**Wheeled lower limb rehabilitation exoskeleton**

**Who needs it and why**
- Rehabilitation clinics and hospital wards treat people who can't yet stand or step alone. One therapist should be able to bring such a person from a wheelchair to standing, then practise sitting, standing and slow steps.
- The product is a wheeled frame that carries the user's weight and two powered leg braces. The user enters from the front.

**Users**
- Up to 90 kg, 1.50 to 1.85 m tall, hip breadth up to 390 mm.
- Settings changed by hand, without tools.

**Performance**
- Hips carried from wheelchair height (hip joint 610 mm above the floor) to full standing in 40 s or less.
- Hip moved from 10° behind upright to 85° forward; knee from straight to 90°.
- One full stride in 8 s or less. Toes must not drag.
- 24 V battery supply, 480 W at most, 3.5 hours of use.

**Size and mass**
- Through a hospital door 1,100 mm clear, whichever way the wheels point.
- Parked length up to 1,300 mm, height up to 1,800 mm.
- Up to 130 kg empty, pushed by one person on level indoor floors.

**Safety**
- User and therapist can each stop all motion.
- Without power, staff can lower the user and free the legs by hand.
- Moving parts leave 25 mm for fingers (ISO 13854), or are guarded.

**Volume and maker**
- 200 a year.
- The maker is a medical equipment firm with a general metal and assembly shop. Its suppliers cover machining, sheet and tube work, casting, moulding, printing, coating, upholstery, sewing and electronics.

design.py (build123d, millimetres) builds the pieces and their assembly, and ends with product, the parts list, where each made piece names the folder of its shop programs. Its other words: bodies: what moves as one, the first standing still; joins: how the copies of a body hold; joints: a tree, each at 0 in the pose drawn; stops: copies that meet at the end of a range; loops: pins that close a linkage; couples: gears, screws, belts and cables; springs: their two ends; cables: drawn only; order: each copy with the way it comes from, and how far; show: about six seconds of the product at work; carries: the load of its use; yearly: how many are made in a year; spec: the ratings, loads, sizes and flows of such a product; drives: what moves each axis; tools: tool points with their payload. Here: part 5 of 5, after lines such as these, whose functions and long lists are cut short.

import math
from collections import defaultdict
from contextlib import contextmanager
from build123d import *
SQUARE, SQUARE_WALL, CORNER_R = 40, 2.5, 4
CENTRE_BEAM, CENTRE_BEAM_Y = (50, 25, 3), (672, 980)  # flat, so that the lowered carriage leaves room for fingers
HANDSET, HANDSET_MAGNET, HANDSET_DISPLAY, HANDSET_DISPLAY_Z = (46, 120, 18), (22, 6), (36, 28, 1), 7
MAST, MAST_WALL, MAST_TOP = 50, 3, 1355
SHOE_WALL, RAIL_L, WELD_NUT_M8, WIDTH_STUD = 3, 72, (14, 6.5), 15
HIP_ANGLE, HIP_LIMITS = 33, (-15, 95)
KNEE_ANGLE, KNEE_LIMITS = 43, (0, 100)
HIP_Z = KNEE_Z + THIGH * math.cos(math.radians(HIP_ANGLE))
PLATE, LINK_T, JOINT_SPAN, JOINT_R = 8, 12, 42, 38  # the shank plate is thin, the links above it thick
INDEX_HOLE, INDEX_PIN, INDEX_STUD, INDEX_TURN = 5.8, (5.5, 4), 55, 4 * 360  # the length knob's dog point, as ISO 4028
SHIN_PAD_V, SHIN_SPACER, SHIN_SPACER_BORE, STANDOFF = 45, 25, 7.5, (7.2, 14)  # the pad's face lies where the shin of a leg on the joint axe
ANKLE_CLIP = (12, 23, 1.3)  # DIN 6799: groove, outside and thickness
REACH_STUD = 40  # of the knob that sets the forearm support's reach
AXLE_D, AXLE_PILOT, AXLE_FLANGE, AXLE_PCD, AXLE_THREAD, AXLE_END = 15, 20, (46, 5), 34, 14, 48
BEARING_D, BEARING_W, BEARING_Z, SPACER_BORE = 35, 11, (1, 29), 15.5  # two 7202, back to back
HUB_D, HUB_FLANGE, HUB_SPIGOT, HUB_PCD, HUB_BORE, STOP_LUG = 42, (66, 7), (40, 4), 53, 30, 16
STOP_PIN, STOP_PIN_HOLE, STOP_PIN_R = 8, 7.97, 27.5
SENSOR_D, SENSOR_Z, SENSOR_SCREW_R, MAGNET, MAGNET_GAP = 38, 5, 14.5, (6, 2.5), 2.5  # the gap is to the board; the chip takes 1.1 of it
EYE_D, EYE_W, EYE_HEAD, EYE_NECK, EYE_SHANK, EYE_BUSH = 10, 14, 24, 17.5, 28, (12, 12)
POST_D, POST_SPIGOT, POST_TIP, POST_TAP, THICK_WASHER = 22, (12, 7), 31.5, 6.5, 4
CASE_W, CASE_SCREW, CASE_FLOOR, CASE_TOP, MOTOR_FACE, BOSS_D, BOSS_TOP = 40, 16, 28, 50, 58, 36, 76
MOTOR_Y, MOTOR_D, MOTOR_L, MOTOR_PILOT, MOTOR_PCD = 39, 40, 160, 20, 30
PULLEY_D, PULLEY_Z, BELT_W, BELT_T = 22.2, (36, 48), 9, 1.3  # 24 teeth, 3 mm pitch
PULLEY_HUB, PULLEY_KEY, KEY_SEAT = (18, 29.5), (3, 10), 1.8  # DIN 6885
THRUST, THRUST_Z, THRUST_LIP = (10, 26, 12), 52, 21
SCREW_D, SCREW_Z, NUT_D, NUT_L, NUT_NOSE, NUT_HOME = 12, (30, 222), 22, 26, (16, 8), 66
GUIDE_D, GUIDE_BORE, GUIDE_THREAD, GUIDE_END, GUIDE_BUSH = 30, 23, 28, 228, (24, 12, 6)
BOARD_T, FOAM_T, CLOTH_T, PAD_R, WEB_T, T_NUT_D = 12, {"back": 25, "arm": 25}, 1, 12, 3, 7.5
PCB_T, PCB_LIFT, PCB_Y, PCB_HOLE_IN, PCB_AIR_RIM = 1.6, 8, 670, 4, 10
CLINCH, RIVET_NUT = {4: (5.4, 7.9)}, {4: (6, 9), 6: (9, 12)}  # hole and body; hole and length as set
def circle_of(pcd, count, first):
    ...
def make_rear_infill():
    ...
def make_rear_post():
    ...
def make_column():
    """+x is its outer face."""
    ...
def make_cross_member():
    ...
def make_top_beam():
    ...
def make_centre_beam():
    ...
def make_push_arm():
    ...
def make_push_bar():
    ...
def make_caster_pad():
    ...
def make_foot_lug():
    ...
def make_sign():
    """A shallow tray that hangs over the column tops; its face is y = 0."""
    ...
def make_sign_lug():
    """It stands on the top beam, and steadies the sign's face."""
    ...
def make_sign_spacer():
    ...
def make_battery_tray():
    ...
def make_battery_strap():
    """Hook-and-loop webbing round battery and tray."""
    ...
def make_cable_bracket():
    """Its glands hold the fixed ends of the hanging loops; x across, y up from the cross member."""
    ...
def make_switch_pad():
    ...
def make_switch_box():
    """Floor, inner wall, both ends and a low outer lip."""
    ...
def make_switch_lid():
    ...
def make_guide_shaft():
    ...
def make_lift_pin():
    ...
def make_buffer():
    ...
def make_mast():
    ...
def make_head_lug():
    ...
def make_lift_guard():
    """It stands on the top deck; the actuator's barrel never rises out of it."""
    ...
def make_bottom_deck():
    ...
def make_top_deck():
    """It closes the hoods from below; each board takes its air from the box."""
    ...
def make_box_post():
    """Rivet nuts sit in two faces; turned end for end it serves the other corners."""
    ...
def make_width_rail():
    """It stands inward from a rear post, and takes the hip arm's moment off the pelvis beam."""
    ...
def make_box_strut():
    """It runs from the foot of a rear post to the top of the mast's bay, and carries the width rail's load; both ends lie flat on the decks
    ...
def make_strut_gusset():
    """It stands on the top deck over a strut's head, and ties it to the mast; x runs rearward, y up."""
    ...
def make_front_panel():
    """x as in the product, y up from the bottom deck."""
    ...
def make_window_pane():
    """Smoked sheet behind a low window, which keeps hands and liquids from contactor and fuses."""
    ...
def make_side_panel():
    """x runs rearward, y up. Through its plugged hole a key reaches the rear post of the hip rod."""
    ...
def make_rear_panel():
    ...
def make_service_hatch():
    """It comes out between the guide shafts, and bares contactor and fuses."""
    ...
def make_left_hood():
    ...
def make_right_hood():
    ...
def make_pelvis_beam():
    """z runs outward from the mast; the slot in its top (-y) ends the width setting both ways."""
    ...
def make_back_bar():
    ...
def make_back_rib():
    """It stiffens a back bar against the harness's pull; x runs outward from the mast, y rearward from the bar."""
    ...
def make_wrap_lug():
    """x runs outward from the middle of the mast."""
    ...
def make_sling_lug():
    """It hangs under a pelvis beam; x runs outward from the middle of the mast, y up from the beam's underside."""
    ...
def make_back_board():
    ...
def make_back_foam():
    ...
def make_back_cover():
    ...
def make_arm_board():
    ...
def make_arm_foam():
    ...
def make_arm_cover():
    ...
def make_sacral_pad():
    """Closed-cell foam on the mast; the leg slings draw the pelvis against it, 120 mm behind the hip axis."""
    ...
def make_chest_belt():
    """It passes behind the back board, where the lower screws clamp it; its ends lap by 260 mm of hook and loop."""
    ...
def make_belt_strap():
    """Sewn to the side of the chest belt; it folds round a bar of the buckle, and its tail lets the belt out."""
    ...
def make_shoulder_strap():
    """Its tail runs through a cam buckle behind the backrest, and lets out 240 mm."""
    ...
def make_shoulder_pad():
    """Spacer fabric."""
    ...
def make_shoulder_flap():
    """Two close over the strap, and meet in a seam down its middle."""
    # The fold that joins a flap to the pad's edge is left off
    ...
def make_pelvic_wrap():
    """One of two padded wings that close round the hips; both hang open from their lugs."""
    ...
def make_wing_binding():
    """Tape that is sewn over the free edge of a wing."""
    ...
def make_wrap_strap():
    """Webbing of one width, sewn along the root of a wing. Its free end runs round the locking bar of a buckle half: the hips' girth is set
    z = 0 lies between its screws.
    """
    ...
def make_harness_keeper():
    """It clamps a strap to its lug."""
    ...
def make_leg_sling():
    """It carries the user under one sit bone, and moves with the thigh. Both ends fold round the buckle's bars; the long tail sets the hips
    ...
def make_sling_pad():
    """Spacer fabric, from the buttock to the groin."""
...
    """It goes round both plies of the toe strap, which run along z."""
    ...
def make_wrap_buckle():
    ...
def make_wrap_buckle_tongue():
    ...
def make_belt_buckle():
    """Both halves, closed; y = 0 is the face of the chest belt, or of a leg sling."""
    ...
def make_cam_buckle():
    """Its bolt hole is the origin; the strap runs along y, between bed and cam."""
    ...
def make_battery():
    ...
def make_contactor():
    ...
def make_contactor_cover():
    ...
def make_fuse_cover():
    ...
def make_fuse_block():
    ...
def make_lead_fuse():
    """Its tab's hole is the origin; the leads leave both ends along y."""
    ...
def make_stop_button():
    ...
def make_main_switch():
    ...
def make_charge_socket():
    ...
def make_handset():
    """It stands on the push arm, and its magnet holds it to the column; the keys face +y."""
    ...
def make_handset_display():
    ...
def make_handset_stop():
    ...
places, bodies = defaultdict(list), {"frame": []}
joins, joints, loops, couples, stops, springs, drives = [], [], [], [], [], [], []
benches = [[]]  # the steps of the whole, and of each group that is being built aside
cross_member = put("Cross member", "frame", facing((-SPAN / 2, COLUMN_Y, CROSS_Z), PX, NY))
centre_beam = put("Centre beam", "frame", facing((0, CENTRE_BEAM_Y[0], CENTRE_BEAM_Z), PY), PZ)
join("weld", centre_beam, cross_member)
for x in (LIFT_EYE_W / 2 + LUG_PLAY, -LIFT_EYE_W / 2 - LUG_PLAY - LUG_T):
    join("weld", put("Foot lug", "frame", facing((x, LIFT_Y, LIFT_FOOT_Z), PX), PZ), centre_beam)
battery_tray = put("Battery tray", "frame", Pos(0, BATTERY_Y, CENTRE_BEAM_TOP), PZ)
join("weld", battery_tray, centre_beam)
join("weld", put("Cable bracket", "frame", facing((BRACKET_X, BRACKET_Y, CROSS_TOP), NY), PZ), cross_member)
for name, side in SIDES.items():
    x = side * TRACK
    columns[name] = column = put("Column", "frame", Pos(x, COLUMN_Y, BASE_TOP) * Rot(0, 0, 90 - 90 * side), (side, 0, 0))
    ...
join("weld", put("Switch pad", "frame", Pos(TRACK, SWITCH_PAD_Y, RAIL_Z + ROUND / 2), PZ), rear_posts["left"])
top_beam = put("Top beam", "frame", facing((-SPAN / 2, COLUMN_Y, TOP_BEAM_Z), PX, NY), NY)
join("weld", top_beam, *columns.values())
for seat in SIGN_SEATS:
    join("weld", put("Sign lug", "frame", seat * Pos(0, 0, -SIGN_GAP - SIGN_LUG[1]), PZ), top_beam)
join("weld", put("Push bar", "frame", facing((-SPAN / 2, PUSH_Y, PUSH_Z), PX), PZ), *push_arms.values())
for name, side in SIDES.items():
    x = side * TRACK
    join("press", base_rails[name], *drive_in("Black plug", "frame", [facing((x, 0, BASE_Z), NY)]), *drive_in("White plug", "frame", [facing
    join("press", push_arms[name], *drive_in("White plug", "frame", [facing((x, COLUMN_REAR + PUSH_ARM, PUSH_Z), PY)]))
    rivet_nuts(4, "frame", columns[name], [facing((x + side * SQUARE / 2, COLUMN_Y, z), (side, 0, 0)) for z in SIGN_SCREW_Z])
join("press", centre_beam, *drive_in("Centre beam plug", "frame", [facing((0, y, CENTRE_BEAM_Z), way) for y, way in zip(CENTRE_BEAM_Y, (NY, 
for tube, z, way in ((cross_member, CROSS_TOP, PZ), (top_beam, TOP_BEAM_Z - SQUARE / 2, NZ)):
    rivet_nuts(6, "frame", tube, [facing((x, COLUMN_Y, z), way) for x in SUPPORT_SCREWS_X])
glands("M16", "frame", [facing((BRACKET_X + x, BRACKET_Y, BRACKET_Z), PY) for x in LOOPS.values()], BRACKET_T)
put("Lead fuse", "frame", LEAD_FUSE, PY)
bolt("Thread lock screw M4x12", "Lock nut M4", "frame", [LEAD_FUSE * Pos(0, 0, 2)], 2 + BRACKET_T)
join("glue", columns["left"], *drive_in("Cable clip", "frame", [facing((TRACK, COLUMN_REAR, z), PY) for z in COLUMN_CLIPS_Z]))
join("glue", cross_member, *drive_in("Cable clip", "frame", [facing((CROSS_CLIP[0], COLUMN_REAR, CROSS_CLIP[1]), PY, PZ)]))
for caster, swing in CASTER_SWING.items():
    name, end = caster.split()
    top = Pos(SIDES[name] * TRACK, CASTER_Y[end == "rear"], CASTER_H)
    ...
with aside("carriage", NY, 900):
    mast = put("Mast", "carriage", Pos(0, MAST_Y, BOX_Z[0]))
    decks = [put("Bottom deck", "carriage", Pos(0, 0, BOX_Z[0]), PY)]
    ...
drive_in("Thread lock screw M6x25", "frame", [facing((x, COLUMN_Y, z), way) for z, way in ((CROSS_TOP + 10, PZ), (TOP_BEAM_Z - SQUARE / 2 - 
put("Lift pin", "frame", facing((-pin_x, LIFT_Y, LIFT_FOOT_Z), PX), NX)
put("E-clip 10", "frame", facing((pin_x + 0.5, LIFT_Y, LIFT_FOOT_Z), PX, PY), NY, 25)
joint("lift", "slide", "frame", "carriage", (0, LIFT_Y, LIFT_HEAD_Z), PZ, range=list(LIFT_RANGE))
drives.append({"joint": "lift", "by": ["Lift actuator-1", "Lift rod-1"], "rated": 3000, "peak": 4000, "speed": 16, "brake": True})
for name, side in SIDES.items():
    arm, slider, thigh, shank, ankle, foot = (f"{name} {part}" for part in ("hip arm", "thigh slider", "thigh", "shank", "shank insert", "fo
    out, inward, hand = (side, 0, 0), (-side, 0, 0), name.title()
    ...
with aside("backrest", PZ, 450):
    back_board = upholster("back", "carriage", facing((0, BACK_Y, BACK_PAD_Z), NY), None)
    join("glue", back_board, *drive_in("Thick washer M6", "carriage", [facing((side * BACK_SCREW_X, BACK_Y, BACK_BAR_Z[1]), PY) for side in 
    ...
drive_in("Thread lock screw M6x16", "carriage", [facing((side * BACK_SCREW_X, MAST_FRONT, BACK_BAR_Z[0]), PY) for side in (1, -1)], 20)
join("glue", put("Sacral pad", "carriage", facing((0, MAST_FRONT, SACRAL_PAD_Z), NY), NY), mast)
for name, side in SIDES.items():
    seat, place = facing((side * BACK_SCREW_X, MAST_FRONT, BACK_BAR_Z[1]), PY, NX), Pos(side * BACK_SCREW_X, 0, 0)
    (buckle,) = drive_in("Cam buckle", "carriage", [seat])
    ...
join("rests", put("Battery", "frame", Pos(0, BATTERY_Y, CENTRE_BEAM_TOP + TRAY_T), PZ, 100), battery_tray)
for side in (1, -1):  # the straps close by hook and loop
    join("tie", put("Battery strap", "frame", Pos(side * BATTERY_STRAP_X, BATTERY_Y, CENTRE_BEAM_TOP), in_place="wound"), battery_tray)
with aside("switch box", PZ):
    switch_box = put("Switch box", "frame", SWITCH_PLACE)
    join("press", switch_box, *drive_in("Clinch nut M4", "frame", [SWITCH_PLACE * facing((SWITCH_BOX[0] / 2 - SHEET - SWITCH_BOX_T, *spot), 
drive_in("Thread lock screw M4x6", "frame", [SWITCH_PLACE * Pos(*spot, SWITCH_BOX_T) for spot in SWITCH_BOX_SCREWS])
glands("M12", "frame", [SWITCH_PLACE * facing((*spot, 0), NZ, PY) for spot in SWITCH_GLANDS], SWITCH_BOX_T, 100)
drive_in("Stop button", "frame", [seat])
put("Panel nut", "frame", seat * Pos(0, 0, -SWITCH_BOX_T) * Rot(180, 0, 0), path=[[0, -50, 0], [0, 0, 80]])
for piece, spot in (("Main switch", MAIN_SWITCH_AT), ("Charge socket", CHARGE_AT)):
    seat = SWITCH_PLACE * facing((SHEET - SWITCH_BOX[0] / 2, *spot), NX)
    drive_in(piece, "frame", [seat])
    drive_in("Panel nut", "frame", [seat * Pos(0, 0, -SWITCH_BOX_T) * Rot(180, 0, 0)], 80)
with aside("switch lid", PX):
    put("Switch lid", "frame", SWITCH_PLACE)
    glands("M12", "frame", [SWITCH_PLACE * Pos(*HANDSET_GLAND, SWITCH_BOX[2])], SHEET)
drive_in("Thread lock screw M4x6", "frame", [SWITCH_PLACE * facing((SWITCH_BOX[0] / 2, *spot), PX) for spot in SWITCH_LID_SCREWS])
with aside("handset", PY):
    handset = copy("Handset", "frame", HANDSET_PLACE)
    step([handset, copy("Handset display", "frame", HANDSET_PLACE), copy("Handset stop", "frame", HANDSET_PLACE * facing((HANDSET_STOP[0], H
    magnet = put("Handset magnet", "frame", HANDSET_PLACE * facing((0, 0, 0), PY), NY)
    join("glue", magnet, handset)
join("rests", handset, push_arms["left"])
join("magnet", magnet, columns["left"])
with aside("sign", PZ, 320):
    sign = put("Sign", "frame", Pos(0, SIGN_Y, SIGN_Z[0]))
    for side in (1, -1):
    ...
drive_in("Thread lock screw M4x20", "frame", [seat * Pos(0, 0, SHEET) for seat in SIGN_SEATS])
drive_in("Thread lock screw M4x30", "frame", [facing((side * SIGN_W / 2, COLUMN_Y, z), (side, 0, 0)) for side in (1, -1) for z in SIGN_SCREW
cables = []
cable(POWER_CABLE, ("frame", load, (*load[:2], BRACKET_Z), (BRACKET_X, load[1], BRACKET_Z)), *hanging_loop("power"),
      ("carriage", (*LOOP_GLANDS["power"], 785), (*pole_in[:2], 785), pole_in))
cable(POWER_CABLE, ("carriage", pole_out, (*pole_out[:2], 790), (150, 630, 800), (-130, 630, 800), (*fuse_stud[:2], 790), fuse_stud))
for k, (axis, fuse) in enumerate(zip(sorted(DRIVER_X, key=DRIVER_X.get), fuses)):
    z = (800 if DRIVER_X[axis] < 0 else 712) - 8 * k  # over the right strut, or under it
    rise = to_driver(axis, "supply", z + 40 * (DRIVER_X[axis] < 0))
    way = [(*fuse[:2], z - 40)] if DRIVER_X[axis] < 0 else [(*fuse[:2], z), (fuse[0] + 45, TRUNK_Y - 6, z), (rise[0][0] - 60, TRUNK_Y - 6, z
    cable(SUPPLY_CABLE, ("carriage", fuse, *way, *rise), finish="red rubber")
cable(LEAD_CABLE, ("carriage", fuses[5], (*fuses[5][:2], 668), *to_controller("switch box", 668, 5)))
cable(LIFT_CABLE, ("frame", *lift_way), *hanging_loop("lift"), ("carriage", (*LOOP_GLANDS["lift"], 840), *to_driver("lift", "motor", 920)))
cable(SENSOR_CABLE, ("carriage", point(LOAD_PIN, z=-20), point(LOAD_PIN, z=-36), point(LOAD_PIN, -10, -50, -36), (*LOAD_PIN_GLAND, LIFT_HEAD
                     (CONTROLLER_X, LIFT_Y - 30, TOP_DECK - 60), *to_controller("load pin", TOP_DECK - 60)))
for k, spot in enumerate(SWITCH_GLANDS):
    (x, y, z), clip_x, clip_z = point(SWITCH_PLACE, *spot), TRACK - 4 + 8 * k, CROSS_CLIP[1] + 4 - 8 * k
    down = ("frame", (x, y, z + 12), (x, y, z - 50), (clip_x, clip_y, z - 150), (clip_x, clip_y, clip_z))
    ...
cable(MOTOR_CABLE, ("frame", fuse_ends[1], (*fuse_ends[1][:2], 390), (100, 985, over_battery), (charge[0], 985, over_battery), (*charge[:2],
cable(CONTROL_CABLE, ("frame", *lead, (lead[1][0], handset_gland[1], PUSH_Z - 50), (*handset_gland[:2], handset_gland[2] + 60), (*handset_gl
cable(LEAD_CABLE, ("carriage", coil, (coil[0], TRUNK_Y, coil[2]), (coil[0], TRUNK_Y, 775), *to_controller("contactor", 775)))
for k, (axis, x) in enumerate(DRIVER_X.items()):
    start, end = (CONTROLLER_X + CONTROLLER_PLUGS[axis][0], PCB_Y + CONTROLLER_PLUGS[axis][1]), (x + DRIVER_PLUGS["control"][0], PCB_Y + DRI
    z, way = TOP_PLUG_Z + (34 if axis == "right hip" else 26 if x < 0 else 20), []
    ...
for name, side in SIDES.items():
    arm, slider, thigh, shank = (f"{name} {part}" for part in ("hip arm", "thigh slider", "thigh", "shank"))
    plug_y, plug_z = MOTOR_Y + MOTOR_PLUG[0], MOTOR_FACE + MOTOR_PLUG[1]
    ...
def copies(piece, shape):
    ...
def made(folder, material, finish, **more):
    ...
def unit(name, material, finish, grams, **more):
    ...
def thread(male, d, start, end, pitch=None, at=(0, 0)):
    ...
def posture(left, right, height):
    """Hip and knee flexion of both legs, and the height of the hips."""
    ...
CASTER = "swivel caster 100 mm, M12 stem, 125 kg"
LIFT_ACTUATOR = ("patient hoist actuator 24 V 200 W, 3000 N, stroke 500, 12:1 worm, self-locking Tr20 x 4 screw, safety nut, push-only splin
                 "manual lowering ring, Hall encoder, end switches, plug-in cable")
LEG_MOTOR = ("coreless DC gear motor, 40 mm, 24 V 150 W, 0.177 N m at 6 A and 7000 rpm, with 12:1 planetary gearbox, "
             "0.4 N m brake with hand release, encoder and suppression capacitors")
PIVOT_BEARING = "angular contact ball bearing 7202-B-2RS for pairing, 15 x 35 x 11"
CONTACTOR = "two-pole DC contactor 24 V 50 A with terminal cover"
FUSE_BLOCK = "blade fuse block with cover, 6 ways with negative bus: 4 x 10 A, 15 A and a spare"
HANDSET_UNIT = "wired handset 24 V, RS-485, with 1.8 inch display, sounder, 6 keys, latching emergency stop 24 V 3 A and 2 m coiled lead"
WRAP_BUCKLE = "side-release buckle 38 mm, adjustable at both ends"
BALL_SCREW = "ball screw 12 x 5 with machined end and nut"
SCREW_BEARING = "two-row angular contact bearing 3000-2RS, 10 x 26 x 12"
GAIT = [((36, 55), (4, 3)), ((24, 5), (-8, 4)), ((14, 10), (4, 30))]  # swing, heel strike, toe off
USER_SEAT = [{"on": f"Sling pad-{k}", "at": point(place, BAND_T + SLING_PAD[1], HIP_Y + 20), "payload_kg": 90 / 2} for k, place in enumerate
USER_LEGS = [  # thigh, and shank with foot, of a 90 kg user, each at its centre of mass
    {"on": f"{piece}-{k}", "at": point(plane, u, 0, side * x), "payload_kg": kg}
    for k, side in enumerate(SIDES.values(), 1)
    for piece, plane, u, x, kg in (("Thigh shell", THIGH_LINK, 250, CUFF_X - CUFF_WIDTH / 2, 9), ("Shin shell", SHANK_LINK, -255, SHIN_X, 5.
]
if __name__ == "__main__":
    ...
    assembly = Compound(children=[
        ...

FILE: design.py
        *copies("Rear infill", make_rear_infill()),  # Rear infill
        *copies("Rear post", make_rear_post()),  # Rear post
        *copies("Column", make_column()),  # Column
        *copies("Cross member", make_cross_member()),  # Cross member
        *copies("Top beam", make_top_beam()),  # Top beam
        *copies("Centre beam", make_centre_beam()),  # Centre beam
        *copies("Push arm", make_push_arm()),  # Push arm
        *copies("Push bar", make_push_bar()),  # Push bar
        *copies("Caster pad", make_caster_pad()),  # Caster pad
        *copies("Foot lug", make_foot_lug()),  # Foot lug
        *copies("Battery tray", make_battery_tray()),  # Battery tray
        *copies("Cable bracket", make_cable_bracket()),  # Cable bracket
        *copies("Switch pad", make_switch_pad()),  # Switch pad
        *copies("Sign", make_sign()),  # Sign
        *copies("Sign lug", make_sign_lug()),  # Sign lug
        *copies("Sign spacer", make_sign_spacer()),  # Sign spacer
        *copies("Battery strap", make_battery_strap()),  # Battery strap
        *copies("Switch box", make_switch_box()),  # Switch box
        *copies("Switch lid", make_switch_lid()),  # Switch lid
        *copies("Guide shaft", make_guide_shaft()),  # Guide shaft
        *copies("Lift pin", make_lift_pin()),  # Lift pin
        *copies("Buffer", make_buffer()),  # Buffer
        *copies("Mast", make_mast()),  # Mast
        *copies("Head lug", make_head_lug()),  # Head lug
        *copies("Bottom deck", make_bottom_deck()),  # Bottom deck
        *copies("Top deck", make_top_deck()),  # Top deck
        *copies("Box post", make_box_post()),  # Box post
        *copies("Pelvis beam", make_pelvis_beam()),  # Pelvis beam
        *copies("Back bar", make_back_bar()),  # Back bar
        *copies("Box strut", make_box_strut()),  # Box strut
        *copies("Lift guard", make_lift_guard()),  # Lift guard
        *copies("Width rail", make_width_rail()),  # Width rail
        *copies("Back rib", make_back_rib()),  # Back rib
        *copies("Strut gusset", make_strut_gusset()),  # Strut gusset
        *copies("Wrap lug", make_wrap_lug()),  # Wrap lug
        *copies("Front panel", make_front_panel()),  # Front panel
        *copies("Window pane", make_window_pane()),  # Window pane
        *copies("Side panel", make_side_panel()),  # Side panel
        *copies("Rear panel", make_rear_panel()),  # Rear panel
        *copies("Service hatch", make_service_hatch()),  # Service hatch
        *copies("Left hood", make_left_hood()),  # Left hood
        *copies("Right hood", make_right_hood()),  # Right hood
        *copies("Back board", make_back_board()),  # Back board
        *copies("Back foam", make_back_foam()),  # Back foam
        *copies("Back cover", make_back_cover()),  # Back cover
        *copies("Arm board", make_arm_board()),  # Arm board
        *copies("Arm foam", make_arm_foam()),  # Arm foam
        *copies("Arm cover", make_arm_cover()),  # Arm cover
        *copies("Sling lug", make_sling_lug()),  # Sling lug
        *copies("Leg sling", make_leg_sling()),  # Leg sling
        *copies("Sling pad", make_sling_pad()),  # Sling pad
        *copies("Sacral pad", make_sacral_pad()),  # Sacral pad
        *copies("Chest belt", make_chest_belt()),  # Chest belt
        *copies("Belt strap", make_belt_strap()),  # Belt strap
        *copies("Shoulder strap", make_shoulder_strap()),  # Shoulder strap
        *copies("Shoulder pad", make_shoulder_pad()),  # Shoulder pad
        *copies("Pelvic wrap", make_pelvic_wrap()),  # Pelvic wrap
        *copies("Wing binding", make_wing_binding()),  # Wing binding
        *copies("Wrap strap", make_wrap_strap()),  # Wrap strap
        *copies("Harness keeper", make_harness_keeper()),  # Harness keeper
        *copies("Shoulder flap", make_shoulder_flap()),  # Shoulder flap
        *copies("Hip sleeve", make_hip_sleeve()),  # Hip sleeve
        *copies("Glide liner", make_glide_liner()),  # Glide liner
        *copies("Rail shoe", make_rail_shoe()),  # Rail shoe
        *copies("Sleeve lug", make_sleeve_lug()),  # Sleeve lug
        *copies("Armrest socket", make_armrest_socket()),  # Armrest socket
        *copies("Arm tray", make_arm_tray()),  # Arm tray
        *copies("Shank tube", make_shank_tube()),  # Shank tube
        *copies("Shank cover", make_shank_cover()),  # Shank cover
        *copies("Shank insert", make_shank_insert()),  # Shank insert
        *copies("Armrest tube", make_armrest_tube()),  # Armrest tube
        *copies("Shin arm", make_shin_arm()),  # Shin arm
        *copies("Left shin bracket", make_left_shin_bracket()),  # Left shin bracket
        *copies("Right shin bracket", make_right_shin_bracket()),  # Right shin bracket
        *copies("Clamp strip", make_clamp_strip()),  # Clamp strip
        *copies("Nut strip", make_nut_strip()),  # Nut strip
        *copies("Hip arm", make_hip_arm()),  # Hip arm
        *copies("Thigh slider", make_thigh_slider()),  # Thigh slider
        *copies("Thigh plate", make_thigh_plate()),  # Thigh plate
        *copies("Shank plate", make_shank_plate()),  # Shank plate
        *copies("Left thigh cover", make_left_thigh_cover()),  # Left thigh cover
        *copies("Right thigh cover", make_right_thigh_cover()),  # Right thigh cover
        *copies("Left hip shroud", make_left_hip_shroud()),  # Left hip shroud
        *copies("Right hip shroud", make_right_hip_shroud()),  # Right hip shroud
        *copies("Left crank guard", make_left_crank_guard()),  # Left crank guard
        *copies("Right crank guard", make_right_crank_guard()),  # Right crank guard
        *copies("Fairlead", make_fairlead()),  # Fairlead
        *copies("Thigh band", make_thigh_band()),  # Thigh band
        *copies("Band binding", make_band_binding()),  # Band binding
        *copies("Thigh shell", make_thigh_shell()),  # Thigh shell
        *copies("Thigh liner", make_thigh_liner()),  # Thigh liner
        *copies("Cuff spacer", make_cuff_spacer()),  # Cuff spacer
        *copies("Shin shell", make_shin_shell()),  # Shin shell
        *copies("Shin spacer", make_shin_spacer()),  # Shin spacer
        *copies("Shin liner", make_shin_liner()),  # Shin liner
        *copies("Shin strap", make_shin_strap()),  # Shin strap
        *copies("Calf strap", make_calf_strap()),  # Calf strap
        *copies("Left foot plate", make_left_foot_plate()),  # Left foot plate
        *copies("Right foot plate", make_right_foot_plate()),  # Right foot plate
        *copies("Sole", make_sole()),  # Sole
        *copies("Heel band", make_heel_band()),  # Heel band

        *copies("Toe strap", make_toe_strap()),  # Toe strap
        *copies("Instep strap", make_instep_strap()),  # Instep strap
        *copies("Ankle pin", make_ankle_pin()),  # Ankle pin
        *copies("Ankle bush", make_ankle_bush()),  # Ankle bush
        *copies("Strap keeper", make_strap_keeper()),  # Strap keeper
        *copies("Stop peg", make_stop_peg()),  # Stop peg
        *copies("Toe peg", make_toe_peg()),  # Toe peg
        *copies("Toe spring", make_toe_spring()),  # Toe spring
        *copies("Axle", make_axle()),  # Axle
        *copies("Hip magnet carrier", make_hip_magnet_carrier()),  # Hip magnet carrier
        *copies("Knee magnet carrier", make_knee_magnet_carrier()),  # Knee magnet carrier
        *copies("Hub", make_hub()),  # Hub
        *copies("Bearing spacer", make_bearing_spacer()),  # Bearing spacer
        *copies("Joint cap", make_joint_cap()),  # Joint cap
        *copies("Rod post", make_rod_post()),  # Rod post
        *copies("Rod eye", make_rod_eye()),  # Rod eye
        *copies("Belt case", make_belt_case()),  # Belt case
        *copies("Motor plate", make_motor_plate()),  # Motor plate
        *copies("Guide tube", make_guide_tube()),  # Guide tube
        *copies("Guide bush", make_guide_bush()),  # Guide bush
        *copies("Push tube", make_push_tube()),  # Push tube
        *copies("Driver board", make_driver_board()),  # Driver board
        *copies("Controller board", make_controller_board()),  # Controller board
        *copies("Sensor board", make_sensor_board()),  # Sensor board
        *copies("Thread lock screw M3x6", make_screw("ISO7380", 3, 6)),  # Thread lock screw M3x6
        *copies("Thread lock screw M3x8", make_screw("ISO7380", 3, 8)),  # Thread lock screw M3x8
        *copies("Thread lock screw M3x12", make_screw("ISO4762", 3, 12)),  # Thread lock screw M3x12
        *copies("Thread lock screw M3x16", make_screw("ISO7380", 3, 16)),  # Thread lock screw M3x16
        *copies("Thread lock screw M4x6", make_screw("ISO7380", 4, 6)),  # Thread lock screw M4x6
        *copies("Thread lock screw M4x12", make_screw("ISO7380", 4, 12)),  # Thread lock screw M4x12
        *copies("Thread lock screw M4x20", make_screw("ISO7380", 4, 20)),  # Thread lock screw M4x20
        *copies("Thread lock screw M4x30", make_screw("ISO7380", 4, 30)),  # Thread lock screw M4x30
        *copies("Thread lock screw M5x16", make_screw("ISO7380", 5, 16)),  # Thread lock screw M5x16
        *copies("Thread lock screw M5x20", make_screw("ISO7380", 5, 20)),  # Thread lock screw M5x20
        *copies("Thread lock screw M5x35", make_screw("ISO7380", 5, 35)),  # Thread lock screw M5x35
        *copies("Screw M5x20", make_screw("ISO4762", 5, 20)),  # Screw M5x20
        *copies("Thread lock screw M6x16", make_screw("ISO7380", 6, 16)),  # Thread lock screw M6x16
        *copies("Thread lock screw M6x20", make_screw("ISO7380", 6, 20)),  # Thread lock screw M6x20
        *copies("Thread lock screw M6x25", make_screw("ISO7380", 6, 25)),  # Thread lock screw M6x25
        *copies("Reach knob", make_star_knob(REACH_STUD, d=6)),  # Reach knob
        *copies("Weld nut M6", make_nut(6, 11, 5)),  # Weld nut M6
        *copies("Thread lock screw M8x16", make_screw("ISO7380", 8, 16)),  # Thread lock screw M8x16
        *copies("Thread lock screw M8x20", make_screw("ISO7380", 8, 20)),  # Thread lock screw M8x20
        *copies("Screw M8x40", make_screw("ISO7380", 8, 40)),  # Screw M8x40
        *copies("Thread lock cap screw M8x16", make_screw("ISO4762", 8, 16)),  # Thread lock cap screw M8x16
        *copies("Thread lock screw M4x40", make_screw("ISO4762", 4, 40)),  # Thread lock screw M4x40
        *copies("Thread lock countersunk screw M4x12", make_screw("ISO10642", 4, 12)),  # Thread lock countersunk screw M4x12
        *copies("Thread lock countersunk screw M4x16", make_screw("ISO10642", 4, 16)),  # Thread lock countersunk screw M4x16
        *copies("Thread lock countersunk screw M5x30", make_screw("ISO10642", 5, 30)),  # Thread lock countersunk screw M5x30
        *copies("Thread lock set screw", make_screw("ISO4026", 4, 6)),  # Thread lock set screw
        *copies("Sensor screw", make_sensor_screw()),  # Sensor screw
        *copies("Thread lock axle nut", make_nut(AXLE_THREAD, 21, 7)),  # Thread lock axle nut
        *copies("Thread lock spindle nut", make_nut(10, 16, 5)),  # Thread lock spindle nut
        *copies("Jam nut", make_nut(10, 16, 5)),  # Jam nut
        *copies("Lock nut M4", make_nut(4, 7, 3.2, 1.8)),  # Lock nut M4
        *copies("Lock nut M5", make_nut(5, 8, 4.7, 1.5)),  # Lock nut M5
        *copies("Lock nut M6", make_nut(6, 10, 5.2, 1.8)),  # Lock nut M6
        *copies("Thick washer M8", make_ring(8.4, 21, THICK_WASHER)),  # Thick washer M8
        *copies("Thick washer M6", make_ring(6.4, 17, WEB_T)),  # Thick washer M6
        *copies("Clinch nut M4", make_clinch_nut(4)),  # Clinch nut M4
        *copies("Standoff M5", make_standoff()),  # Standoff M5
        *copies("Rivet nut M4", make_rivet_nut(4)),  # Rivet nut M4
        *copies("Rivet nut M6", make_rivet_nut(6)),  # Rivet nut M6
        *copies("Weld nut", make_nut(12, 19, 10)),  # Weld nut
        *copies("Weld nut M8", make_nut(8, *WELD_NUT_M8)),  # Weld nut M8
        *copies("Eye bush", make_ring(EYE_D, EYE_BUSH[0] + 0.04, EYE_BUSH[1])),  # Eye bush
        *copies("Cable clip", make_cable_clip()),  # Cable clip
        *copies("Edge trim", make_edge_trim()),  # Edge trim
        *copies("Lead fuse", make_lead_fuse()),  # Lead fuse
        *copies("Centre beam plug", make_tube_plug(*CENTRE_BEAM)),  # Centre beam plug
        *copies("E-clip 8", make_e_clip(8, 16, 1)),  # E-clip 8
        *copies("E-clip 10", make_e_clip(10, 20, 1.2)),  # E-clip 10
        *copies("E-clip 12", make_e_clip(*ANKLE_CLIP)),  # E-clip 12
        *copies("Stop pin", make_dowel(STOP_PIN, LINK_T + BEARING_Z[0] + HUB_FLANGE[1])),  # Stop pin
        *copies("Magnet", make_magnet(*MAGNET)),  # Magnet
        *copies("Handset magnet", make_magnet(*HANDSET_MAGNET)),  # Handset magnet
        *copies("Wiper ring", make_wiper_ring()),  # Wiper ring
        *copies("Pivot bearing inner ring", make_ring(AXLE_D, 22.7, BEARING_W)),  # Pivot bearing inner ring
        *copies("Pivot bearing outer ring", make_ring(22.9, BEARING_D, BEARING_W)),  # Pivot bearing outer ring
        *copies("Cable gland M12", make_gland(12, 15, 19, 7)),  # Cable gland M12
        *copies("Gland nut M12", make_nut(12, 15, 5)),  # Gland nut M12
        *copies("Cable gland M16", make_gland(16, 19, 25, 10)),  # Cable gland M16
        *copies("Gland nut M16", make_nut(16, 22, 5)),  # Gland nut M16
        *copies("Grommet", make_grommet()),  # Grommet
        *copies("Round grommet", make_round_grommet()),  # Round grommet
        *copies("Blanking plug", make_blanking_plug()),  # Blanking plug
        *copies("Board pillar", make_pillar(3, 5, PCB_LIFT)),  # Board pillar
        *copies("Hood pillar", make_pillar(3, 5.5, 70)),  # Hood pillar
        *copies("T-nut", make_t_nut()),  # T-nut
        *copies("Black plug", make_tube_plug(SQUARE, SQUARE, SQUARE_WALL)),  # Black plug
        *copies("White plug", make_tube_plug(SQUARE, SQUARE, SQUARE_WALL)),  # White plug
        *copies("Mast plug", make_tube_plug(MAST, MAST, MAST_WALL)),  # Mast plug
        *copies("Star knob", make_star_knob(20)),  # Star knob
        *copies("Width knob", make_star_knob(WIDTH_STUD)),  # Width knob
        *copies("Length knob", make_star_knob(INDEX_STUD, INDEX_PIN)),  # Length knob
        *copies("Caster stem", make_caster_stem()),  # Caster stem
        *copies("Caster fork", make_caster_fork()),  # Caster fork
        *copies("Caster axle head", make_caster_axle_cap()),  # Caster axle head
        *copies("Caster wheel", make_caster_wheel()),  # Caster wheel
        *copies("Caster brake pedal", make_caster_pedal()),  # Caster brake pedal
        *copies("Shaft support", make_shaft_support()),  # Shaft support
        *copies("Ball bushing", make_ball_bushing()),  # Ball bushing
        *copies("Lift actuator", make_lift_actuator()),  # Lift actuator
        *copies("Lift rod", make_lift_rod()),  # Lift rod
        *copies("Lowering ring", make_lowering_ring()),  # Lowering ring
        *copies("Load pin", make_load_pin()),  # Load pin
        *copies("Leg motor", make_leg_motor()),  # Leg motor
        *copies("Leg motor shaft", make_leg_motor_shaft()),  # Leg motor shaft
        *copies("Brake release", make_brake_release()),  # Brake release
        *copies("Pulley key", make_pulley_key()),  # Pulley key
        *copies("Screw pulley", make_screw_pulley()),  # Screw pulley
        *copies("Motor pulley", make_motor_pulley()),  # Motor pulley
        *copies("Belt", make_belt()),  # Belt
        *copies("Ball screw", make_ball_screw()),  # Ball screw
        *copies("Ball nut", make_ball_nut()),  # Ball nut
        *copies("Screw bearing inner ring", make_ring(THRUST[0], 15, THRUST[2])),  # Screw bearing inner ring
        *copies("Screw bearing outer ring", make_ring(15.2, THRUST[1], THRUST[2])),  # Screw bearing outer ring
        *copies("Foam grip", make_foam_grip()),  # Foam grip
        *copies("Grip stop button", make_grip_stop_button()),  # Grip stop button
        *copies("Band loop", make_band_loop()),  # Band loop
        *copies("Strap loop", make_strap_loop()),  # Strap loop
        *copies("Wrap buckle", make_wrap_buckle()),  # Wrap buckle
        *copies("Wrap buckle tongue", make_wrap_buckle_tongue()),  # Wrap buckle tongue
        *copies("Belt buckle", make_belt_buckle()),  # Belt buckle
        *copies("Cam buckle", make_cam_buckle()),  # Cam buckle
        *copies("Battery", make_battery()),  # Battery
        *copies("Contactor", make_contactor()),  # Contactor
        *copies("Contactor cover", make_contactor_cover()),  # Contactor cover
        *copies("Fuse block", make_fuse_block()),  # Fuse block
        *copies("Fuse cover", make_fuse_cover()),  # Fuse cover
        *copies("Stop button", make_stop_button()),  # Stop button
        *copies("Main switch", make_main_switch()),  # Main switch
        *copies("Charge socket", make_charge_socket()),  # Charge socket
        *copies("Panel nut", make_nut(22, 25, 4)),  # Panel nut
        *copies("Handset", make_handset()),  # Handset
        *copies("Handset display", make_handset_display()),  # Handset display
        *copies("Handset stop", make_handset_stop()),  # Handset stop
    ])

product = {
    "name": "Lower limb rehabilitation exoskeleton on a wheeled frame",
    "yearly": 200,
    "pieces": {
        "Base rail": made("base_rail", "mild steel S235", "white paint"),
        "Side rail": made("side_rail", "mild steel S235", "white paint"),
        "Hoop": made("hoop", "mild steel S235", "white paint"),
        "Front infill": made("front_infill", "mild steel S235", "white paint"),
        "Rear infill": made("rear_infill", "mild steel S235", "white paint"),
        "Rear post": made("rear_post", "mild steel S235", "white paint"),
        "Column": made("column", "mild steel S235", "white paint"),
        "Cross member": made("cross_member", "mild steel S235", "white paint"),
        "Top beam": made("top_beam", "mild steel S235", "white paint"),
        "Centre beam": made("centre_beam", "mild steel S235", "white paint"),
        "Push arm": made("push_arm", "mild steel S235", "white paint"),
        "Push bar": made("push_bar", "mild steel S235", "white paint"),
        "Caster pad": made("caster_pad", "mild steel S235", "white paint"),
        "Foot lug": made("foot_lug", "mild steel S235", "white paint"),
        "Battery tray": made("battery_tray", "mild steel S235", "white paint"),
        "Cable bracket": made("cable_bracket", "mild steel S235", "white paint"),
        "Switch pad": made("switch_pad", "mild steel S235", "white paint"),
        "Sign": made("sign", "aluminium 5052-H32", "#cfcfcb paint"),
        "Sign lug": made("sign_lug", "mild steel S235", "white paint"),
        "Sign spacer": made("sign_spacer", "aluminium 6061-T6", "aluminium"),
        "Battery strap": made("battery_strap", "fabric", "#1a1a1a fabric"),
        "Switch box": made("switch_box", "mild steel S235", "#d9d9d6 paint"),
        "Switch lid": made("switch_lid", "aluminium 5052-H32", "#d9d9d6 paint"),
        "Guide shaft": made("guide_shaft", "hardened shaft steel", "chrome"),
        "Lift pin": made("lift_pin", "steel C45", "zinc steel"),
        "Buffer": made("buffer", "rubber NR", "black rubber"),
        "Mast": made("mast", "mild steel S235", "#d9d9d6 paint"),
        "Head lug": made("head_lug", "mild steel S235", "#d9d9d6 paint"),
        "Bottom deck": made("bottom_deck", "mild steel S235", "#d9d9d6 paint"),
        "Top deck": made("top_deck", "mild steel S235", "#d9d9d6 paint"),
        "Box post": made("box_post", "mild steel S235", "#d9d9d6 paint"),
        "Pelvis beam": made("pelvis_beam", "mild steel S235", "#d9d9d6 paint"),
        "Back bar": made("back_bar", "mild steel S235", "#d9d9d6 paint"),
        "Box strut": made("box_strut", "mild steel S235", "#d9d9d6 paint"),
        "Lift guard": made("lift_guard", "mild steel S235", "#d9d9d6 paint"),
        "Width rail": made("width_rail", "mild steel S235", "#d9d9d6 paint"),
        "Back rib": made("back_rib", "mild steel S235", "#d9d9d6 paint"),
        "Strut gusset": made("strut_gusset", "mild steel S235", "#d9d9d6 paint"),
        "Wrap lug": made("wrap_lug", "mild steel S235", "#d9d9d6 paint"),
        "Front panel": made("front_panel", "aluminium 5052-H32", "#d9d9d6 paint"),
        "Window pane": made("window_pane", "acrylic", "#2b2b2e plastic"),
        "Side panel": made("side_panel", "aluminium 5052-H32", "#d9d9d6 paint"),
        "Rear panel": made("rear_panel", "aluminium 5052-H32", "#d9d9d6 paint"),
        "Service hatch": made("service_hatch", "aluminium 5052-H32", "#d9d9d6 paint"),
        "Left hood": made("left_hood", "aluminium 5052-H32", "#d9d9d6 paint"),
        "Right hood": made("right_hood", "aluminium 5052-H32", "#d9d9d6 paint"),
        "Back board": made("back_board", "plywood", "plywood"),
        "Back foam": made("back_foam", "foam", "#e6dcb4 foam"),
        "Back cover": made("back_cover", "fabric", "#b4b4b8 fabric"),
        "Arm board": made("arm_board", "plywood", "plywood"),
        "Arm foam": made("arm_foam", "foam", "#e6dcb4 foam"),
        "Arm cover": made("arm_cover", "fabric", "#161616 fabric"),
        "Sling lug": made("sling_lug", "mild steel S235", "#d9d9d6 paint"),
        "Leg sling": made("leg_sling", "fabric", "#141414 fabric"),
        "Sling pad": made("sling_pad", "fabric", "#202020 fabric"),
        "Sacral pad": made("sacral_pad", "foam", "#202020 foam"),
        "Chest belt": made("chest_belt", "fabric", "#141414 fabric"),
        "Belt strap": made("belt_strap", "fabric", "#141414 fabric"),
        "Shoulder strap": made("shoulder_strap", "fabric", "#b0b0ba fabric"),
        "Shoulder pad": made("shoulder_pad", "fabric", "#bebec4 fabric"),
        "Pelvic wrap": made("pelvic_wrap", "fabric", "#c0c0c6 fabric"),
        "Wing binding": made("wing_binding", "fabric", "#141414 fabric"),
        "Wrap strap": made("wrap_strap", "fabric", "#141414 fabric"),
        "Harness keeper": made("harness_keeper", "stainless steel 304", "stainless steel"),
        "Shoulder flap": made("shoulder_flap", "fabric", "#bebec4 fabric"),
        "Hip sleeve": made("hip_sleeve", "structural steel S355", "black paint"),
        "Glide liner": made("glide_liner", "PA12", "black plastic"),
        "Rail shoe": made("rail_shoe", "PA12", "black plastic"),
        "Sleeve lug": made("sleeve_lug", "structural steel S355", "black paint"),
        "Armrest socket": made("armrest_socket", "mild steel S235", "black paint"),
        "Arm tray": made("arm_tray", "mild steel S235", "black paint"),
        "Shank tube": made("shank_tube", "mild steel S235", "black paint"),
        "Shank cover": made("shank_cover", "aluminium 5052-H32", "black paint"),
        "Shank insert": made("shank_insert", "mild steel S235", "black paint"),
        "Armrest tube": made("armrest_tube", "structural steel S355", "black paint"),
        "Shin arm": made("shin_arm", "structural steel S355", "black paint"),
        "Left shin bracket": made("left_shin_bracket", "aluminium 5052-H32", "black paint"),
        "Right shin bracket": made("right_shin_bracket", "aluminium 5052-H32", "black paint"),
        "Clamp strip": made("clamp_strip", "structural steel S355", "zinc steel"),
        "Nut strip": made("nut_strip", "structural steel S355", "black paint"),
        "Hip arm": made("hip_arm", "aluminium 7075-T6", "black anodised"),
        "Thigh slider": made("thigh_slider", "aluminium 7075-T6", "aluminium"),
        "Thigh plate": made("thigh_plate", "aluminium 7075-T6", "aluminium"),
        "Shank plate": made("shank_plate", "aluminium 7075-T6", "black anodised"),
        "Left thigh cover": made("left_thigh_cover", "aluminium 5052-H32", "black paint"),
        "Right thigh cover": made("right_thigh_cover", "aluminium 5052-H32", "black paint"),
        "Left hip shroud": made("left_hip_shroud", "aluminium 5052-H32", "black paint"),
        "Right hip shroud": made("right_hip_shroud", "aluminium 5052-H32", "black paint"),
        "Left crank guard": made("left_crank_guard", "PA12", "black plastic"),
        "Right crank guard": made("right_crank_guard", "PA12", "black plastic"),
        "Thigh band": made("thigh_band", "fabric", "#24368f fabric"),
        "Band binding": made("band_binding", "fabric", "#141414 fabric"),
        "Thigh shell": made("thigh_shell", "aluminium 5052-H32", "black paint"),
        "Thigh liner": made("thigh_liner", "foam", "#202020 foam"),
        "Cuff spacer": made("cuff_spacer", "aluminium 6061-T6", "aluminium"),
        "Shin shell": made("shin_shell", "aluminium 5052-H32", "white paint"),
        "Shin spacer": made("shin_spacer", "aluminium 6061-T6", "black anodised"),
        "Shin liner": made("shin_liner", "foam", "#a8a8ac foam"),
        "Shin strap": made("shin_strap", "fabric", "#141414 fabric"),
        "Calf strap": made("calf_strap", "fabric", "#8e8e8e fabric"),
        "Left foot plate": made("left_foot_plate", "aluminium 5052-H32", "black paint"),
        "Right foot plate": made("right_foot_plate", "aluminium 5052-H32", "black paint"),
        "Sole": made("sole", "rubber NR", "black rubber"),
        "Heel band": made("heel_band", "aluminium 5052-H32", "black paint"),
        "Toe strap": made("toe_strap", "fabric", "#1c1a1e fabric"),
        "Instep strap": made("instep_strap", "fabric", "#1c1a1e fabric"),
        "Ankle pin": made("ankle_pin", "alloy steel 42CrMo4", "zinc steel"),
        "Ankle bush": made("ankle_bush", "phosphor bronze", "bronze"),
        "Strap keeper": made("strap_keeper", "stainless steel 304", "stainless steel"),
        "Stop peg": made("stop_peg", "alloy steel 42CrMo4", "zinc steel"),
        "Toe peg": made("toe_peg", "steel C45", "zinc steel"),
        "Toe spring": made("toe_spring", "spring steel", "blackened steel"),
        "Axle": made("axle", "alloy steel 42CrMo4", "zinc steel"),
        "Hip magnet carrier": made("hip_magnet_carrier", "aluminium 6061-T6", "aluminium"),
        "Knee magnet carrier": made("knee_magnet_carrier", "aluminium 6061-T6", "aluminium"),
        "Hub": made("hub", "aluminium 6061-T6", "black anodised"),
        "Bearing spacer": made("bearing_spacer", "steel C45", "steel"),
        "Joint cap": made("joint_cap", "PA12", "black plastic"),
        "Rod post": made("rod_post", "alloy steel 42CrMo4", "blackened steel"),
        "Rod eye": made("rod_eye", "alloy steel 42CrMo4", "blackened steel", threads=[thread(True, EYE_D, EYE_THREAD_Z, EYE_SHANK)]),
        "Belt case": made("belt_case", "aluminium 6061-T6", "black anodised"),
        "Motor plate": made("motor_plate", "aluminium 6061-T6", "black anodised", threads=[thread(False, GUIDE_THREAD, THRUST_TOP + 3, BOSS_TOP, 1)]),
        "Guide tube": made("guide_tube", "aluminium 6061-T6", "black anodised", threads=[thread(True, GUIDE_THREAD, *GUIDE_THREAD_Z, 1)]),
        "Guide bush": made("guide_bush", "phosphor bronze", "bronze"),
        "Push tube": made("push_tube", "steel C45", "chrome"),
        "Driver board": made("driver_board", "FR4", "green"),
        "Controller board": made("controller_board", "FR4", "green"),
        "Sensor board": made("sensor_board", "FR4", "green"),
        "Fairlead": made("fairlead", "PA12", "black plastic"),
        # "Thread lock" screws are bought with a polyamide patch, DIN 267-28; those that carry a drive's load are also set with anaerobic adhesive.
        "Thread lock screw M3x6": {"bought": "ISO7380 M3x6"},
        "Thread lock screw M3x8": {"bought": "ISO7380 M3x8"},
        "Thread lock screw M3x12": {"bought": "ISO4762 M3x12"},
        "Thread lock screw M3x16": {"bought": "ISO7380 M3x16", "finish": "blackened steel"},
        "Thread lock screw M4x6": {"bought": "ISO7380 M4x6"},
        "Thread lock screw M4x12": {"bought": "ISO7380 M4x12"},
        "Thread lock screw M4x20": {"bought": "ISO7380 M4x20"},
        "Thread lock screw M4x30": {"bought": "ISO7380 M4x30"},
        "Thread lock screw M5x16": {"bought": "ISO7380 M5x16"},
        "Thread lock screw M5x20": {"bought": "ISO7380 M5x20"},
        "Thread lock screw M5x35": {"bought": "ISO7380 M5x35"},
        "Screw M5x20": {"bought": "ISO4762 M5x20"},
        "Thread lock screw M6x16": {"bought": "ISO7380 M6x16", "finish": "blackened steel"},
        "Thread lock screw M6x20": {"bought": "ISO7380 M6x20", "finish": "blackened steel"},
        "Thread lock screw M6x25": {"bought": "ISO7380 M6x25"},
        "Reach knob": unit("star knob 32 with steel stud M6 x 40", "PA6", "black plastic", 22, threads=[thread(True, 6, 0, -REACH_STUD)]),
        "Weld nut M6": unit("DIN 929 weld nut M6", "steel", "black paint", 3, threads=[thread(False, 6, 0, 5)]),
        "Thread lock screw M8x16": {"bought": "ISO7380 M8x16", "finish": "blackened steel"},
        "Thread lock screw M8x20": {"bought": "ISO7380 M8x20"},
        "Screw M8x40": {"bought": "ISO7380 M8x40"},
        "Thread lock cap screw M8x16": {"bought": "ISO4762 M8x16", "finish": "blackened steel"},
        "Thread lock screw M4x40": {"bought": "ISO4762 M4x40"},
        "Thread lock countersunk screw M4x12": {"bought": "ISO10642 M4x12"},
        "Thread lock countersunk screw M4x16": {"bought": "ISO10642 M4x16"},
        "Thread lock countersunk screw M5x30": {"bought": "ISO10642 M5x30"},
        "Thread lock set screw": {"bought": "ISO4026 M4x6"},
        "Sensor screw": {"bought": "TAPPING 2.9x6.5"},
        "Thread lock axle nut": {"bought": "ISO4035 M14x1.5"},
        "Thread lock spindle nut": {"bought": "ISO4035 M10x1"},
        "Jam nut": {"bought": "ISO4035 M10"},
        "Lock nut M4": {"bought": "ISO10511 M4"},
        "Lock nut M5": {"bought": "ISO7040 M5"},
        "Lock nut M6": {"bought": "ISO7040 M6"},
        "Thick washer M8": unit("DIN 7349 washer 8.4 x 21 x 4", "steel", "blackened steel", 9),
        "Thick washer M6": unit("DIN 7349 washer 6.4 x 17 x 3", "steel", "zinc steel", 4.6),
        "Clinch nut M4": {"bought": "CLINCH M4"},
        "Standoff M5": unit("self-clinching standoff M5 x 14, flush head", "steel", "zinc steel", 2.5, threads=[thread(False, 5, STANDOFF[1], 0)]),
        "Rivet nut M4": unit("knurled steel rivet nut M4, flush head", "steel", "zinc steel", 1.1, threads=[thread(False, 4, 5 - RIVET_NUT[4][1], -RIVET_NUT[4][1])]),
        "Rivet nut M6": unit("knurled steel rivet nut M6, flush head", "steel", "zinc steel", 3.3, threads=[thread(False, 6, 7.5 - RIVET_NUT[6][1], -RIVET_NUT[6][1])]),
        "Weld nut": unit("DIN 929 weld nut M12", "steel", "steel", 15, threads=[thread(False, 12, 0, 10)]),
        "Weld nut M8": unit("DIN 929 weld nut M8", "steel", "black paint", 5, threads=[thread(False, 8, 0, WELD_NUT_M8[1])]),
        "Eye bush": unit("wrapped PTFE-lined bush ISO 3547, 10 x 12 x 12", "steel", "bronze", 3),
        "Cable clip": unit("self-adhesive cable tie mount with tie", "PA6", "black plastic", 1.5),
        "Edge trim": unit("clip-on edge trim for 1.5 mm sheet, cut to 112", "PVC", "black plastic", 6),
        "Lead fuse": unit("in-line blade fuse holder with tab, 5 A fuse", "PA6", "black plastic", 20),
        "Centre beam plug": unit("ribbed tube plug 50 x 25", "LDPE", "white plastic", 6),
        "E-clip 8": {"bought": "DIN6799 8"},
        "E-clip 10": {"bought": "DIN6799 10"},
        "E-clip 12": {"bought": "DIN6799 12"},
        "Stop pin": unit("ISO 8734 hardened dowel pin 8 m6 x 20", "bearing steel 100Cr6", "steel", 7.8),
        "Magnet": unit("diametrally magnetised NdFeB disc magnet 6 x 2.5, for a rotary position sensor", "steel", "nickel", 0.5),
        "Handset magnet": unit("rubber-coated pot magnet 22 x 6, 35 N", "steel", "black rubber", 9),
        "Wiper ring": {"bought": "ORING 20x2"},
        "Pivot bearing inner ring": unit(PIVOT_BEARING, "steel", "steel", 16),
        "Pivot bearing outer ring": unit(PIVOT_BEARING, "steel", "steel", 30),
        "Cable gland M12": unit("nylon cable gland M12 x 1.5", "PA6", "grey plastic", 4, threads=[thread(True, 12, 0, -8, 1.5)]),
        "Gland nut M12": unit("nylon gland lock nut M12 x 1.5", "PA6", "grey plastic", 1, threads=[thread(False, 12, 0, 5, 1.5)]),
        "Cable gland M16": unit("nylon cable gland M16 x 1.5", "PA6", "grey plastic", 6, threads=[thread(True, 16, 0, -8, 1.5)]),
        "Gland nut M16": unit("nylon gland lock nut M16 x 1.5", "PA6", "grey plastic", 1, threads=[thread(False, 16, 0, 5, 1.5)]),
        "Grommet": unit("oval rubber grommet for a 52 x 26 slot", "rubber EPDM", "black rubber", 4),
        "Round grommet": unit("rubber grommet for a 9 mm hole", "rubber EPDM", "black rubber", 0.3),
        "Blanking plug": unit("blanking grommet for a 50 mm hole", "rubber EPDM", "black rubber", 7),
        "Board pillar": unit("brass hexagon spacer M3 x 8, male-female", "brass", "brass", 1.3, threads=[thread(True, 3, 0, -6), thread(False, 3, PCB_LIFT, 1.5)]),
        "Hood pillar": unit("steel hexagon spacer M3 x 70, male-female", "steel", "zinc steel", 14, threads=[thread(True, 3, 0, -6), thread(False, 3, 70, 60)]),
        "T-nut": unit("four-prong T-nut M6 x 10", "steel", "zinc steel", 4, threads=[thread(False, 6, 1.2, -10)]),
        "Black plug": unit("ribbed tube plug 40 x 40, black", "LDPE", "black plastic", 7),
        "White plug": unit("ribbed tube plug 40 x 40, white", "LDPE", "white plastic", 7),
        "Mast plug": unit("ribbed tube plug 50 x 50", "LDPE", "white plastic", 10),
        "Star knob": unit("star knob 32 with steel hub and stud M8 x 20", "PA6", "black plastic", 30, threads=[thread(True, 8, 0, -20)]),
        "Width knob": unit("star knob 32 with steel stud M8 x 15 and plastic pad", "PA6", "black plastic", 20, threads=[thread(True, 8, 0, -WIDTH_STUD)]),
        "Length knob": unit("star knob 32 with steel stud M8 x 55, dog point", "PA6", "black plastic", 34, threads=[thread(True, 8, 0, INDEX_PIN[1] - INDEX_STUD)]),
        "Caster stem": unit(CASTER, "steel", "zinc steel", 150, threads=[thread(True, 12, 0, 18)]),
        "Caster fork": unit(CASTER, "steel", "#2a2a2a paint", 330),
        "Caster axle head": unit(CASTER, "steel", "zinc steel", 7),
        "Caster wheel": unit(CASTER, "TPU", "#4a4a4c plastic", 230),
        "Caster brake pedal": unit(CASTER, "steel", "zinc steel", 50),

        "Shaft support": unit("flanged shaft support SHF25 with clamp screw", "aluminium", "aluminium", 85),
        "Ball bushing": unit("flanged linear ball bushing LMK25LUU", "steel", "steel", 540),
        "Lift actuator": unit(LIFT_ACTUATOR, "aluminium", "#2a2a2a paint", 3600),
        "Lift rod": unit(LIFT_ACTUATOR, "steel", "chrome", 900),
        "Lowering ring": unit(LIFT_ACTUATOR, "PA6", "red plastic", 50),
        "Load pin": unit("load pin 12 mm, 5 kN, with amplifier, 5 V, output 0.5 to 4.5 V", "stainless steel", "stainless steel", 90),
        "Leg motor": unit(LEG_MOTOR, "steel", "#303030 paint", 930, threads=[thread(False, 3, 0, 8, at=spot) for spot in circle_of(MOTOR_PCD, 4, 0)]),
        "Leg motor shaft": unit(LEG_MOTOR, "steel", "steel", 25),
        "Brake release": unit(LEG_MOTOR, "steel", "zinc steel", 25),
        "Pulley key": unit("parallel key DIN 6885 A 3 x 3 x 10", "steel", "steel", 0.7),
        "Screw pulley": unit("toothed pulley GT 3M, 24 teeth, bore 10 with keyway, flanges", "steel", "steel", 34),
        "Motor pulley": unit("toothed pulley GT 3M, 24 teeth, bore 10 with keyway, hub", "steel", "steel", 35, threads=[{**thread(False, 4, 0, 0), "from": [5, 0, SET_SCREW_Z], "to": [PULLEY_HUB[0] / 2, 0, SET_SCREW_Z]}]),
        "Belt": unit("toothed belt GT3 150-3MGT-9, 3 mm pitch", "rubber CR", "black rubber", 4),
        "Ball screw": unit(BALL_SCREW, "steel", "steel", 130, threads=[thread(True, 10, SCREW_Z[0], PULLEY_Z[0] + 1, 1)]),
        "Ball nut": unit(BALL_SCREW, "steel", "steel", 58, threads=[thread(True, NUT_NOSE[0], 0, NUT_NOSE[1], 1)]),
        "Screw bearing inner ring": unit(SCREW_BEARING, "steel", "steel", 8),
        "Screw bearing outer ring": unit(SCREW_BEARING, "steel", "steel", 20),
        "Foam grip": unit("foam grip tube 25 x 33", "foam", "#1a1a1a foam", 18),
        "Grip stop button": unit("latching emergency stop button for a 25 mm handle end, 24 V 2 A", "PA6", "black plastic", 18),
        "Band loop": unit("rectangular wire loop for 80 mm webbing", "steel", "nickel", 12),
        "Strap loop": unit("wire keeper loop for 45 mm webbing", "steel", "nickel", 4),
        "Wrap buckle": unit(WRAP_BUCKLE + ", socket", "acetal (POM)", "black plastic", 13),
        "Wrap buckle tongue": unit(WRAP_BUCKLE + ", tongue", "acetal (POM)", "black plastic", 9),
        "Belt buckle": unit("side-release buckle 50 mm, adjustable at both ends, 2 kN", "acetal (POM)", "black plastic", 35),
        "Cam buckle": unit("bolt-on cam buckle for 38 mm webbing, 2.5 kN", "zinc", "blackened steel", 60),
        "Battery": unit("LiFePO4 battery 25.6 V 20 Ah with protection board, thermistor and 30 A fuse", "PVC", "#3d63b0 plastic", 4600),
        "Contactor": unit(CONTACTOR, "steel", "zinc steel", 350),
        "Contactor cover": unit(CONTACTOR, "PA6", "black plastic", 12),
        "Fuse block": unit(FUSE_BLOCK, "PA6", "black plastic", 150),
        "Fuse cover": unit(FUSE_BLOCK, "PC", "clear", 28),
        "Stop button": unit("latching emergency stop button 22 mm, 24 V 6 A", "PA6", "red plastic", 50, threads=[thread(True, 22, 0, -12, 1)]),
        "Main switch": unit("key switch 22 mm, 24 V 6 A", "PA6", "black plastic", 45, threads=[thread(True, 22, 0, -12, 1)]),
        "Charge socket": unit("XLR charging socket, 3 pins, 10 A", "zinc", "blackened steel", 25, threads=[thread(True, 22, 0, -12, 1)]),
        "Panel nut": unit("panel nut M22 x 1", "brass", "nickel", 5, threads=[thread(False, 22, 0, 4, 1)]),
        "Handset": unit(HANDSET_UNIT, "ABS", "#8a8a8a plastic", 110),
        "Handset display": unit(HANDSET_UNIT, "PC", "#20303a plastic", 10),
        "Handset stop": unit(HANDSET_UNIT, "PA6", "red plastic", 15),
    },
    "bodies": bodies,
    "joins": joins,
    "joints": joints,
    "stops": stops,
    "loops": loops,
    "couples": couples,
    "springs": springs,
    "drives": drives,
    "cables": cables,
    "order": benches[0],
    "tools": [*USER_SEAT, *USER_LEGS],
    "carries": [{"on": ["Leg sling-1", "Leg sling-2"], "newtons": 900}, {"on": ["Arm board-1", "Arm board-2"], "newtons": 600}],
    "spec": {"grams": 102000, "volts": 24, "watts": 480, "run_hours": 3.5},
    "show": [
        {"move": posture((60, 66), (60, 66), 765), "seconds": 0.6},
        {"move": posture((84, 88), (84, 88), 590), "seconds": 0.7},
        {"move": posture((60, 66), (60, 66), 765), "seconds": 0.7},
        {"move": posture((33, 40), (33, 40), 915), "seconds": 0.6},
        {"move": posture((0, 2), (0, 2), 990), "seconds": 0.7},
        *({"move": posture(*legs, 990), "seconds": 0.5} for legs in [*GAIT, *(pair[::-1] for pair in GAIT)]),
        {"move": posture((33, 40), (33, 40), 915), "seconds": 0.5},
        {"move": posture((HIP_ANGLE, KNEE_ANGLE), (HIP_ANGLE, KNEE_ANGLE), HIP_Z), "seconds": 0.3},
    ],
}
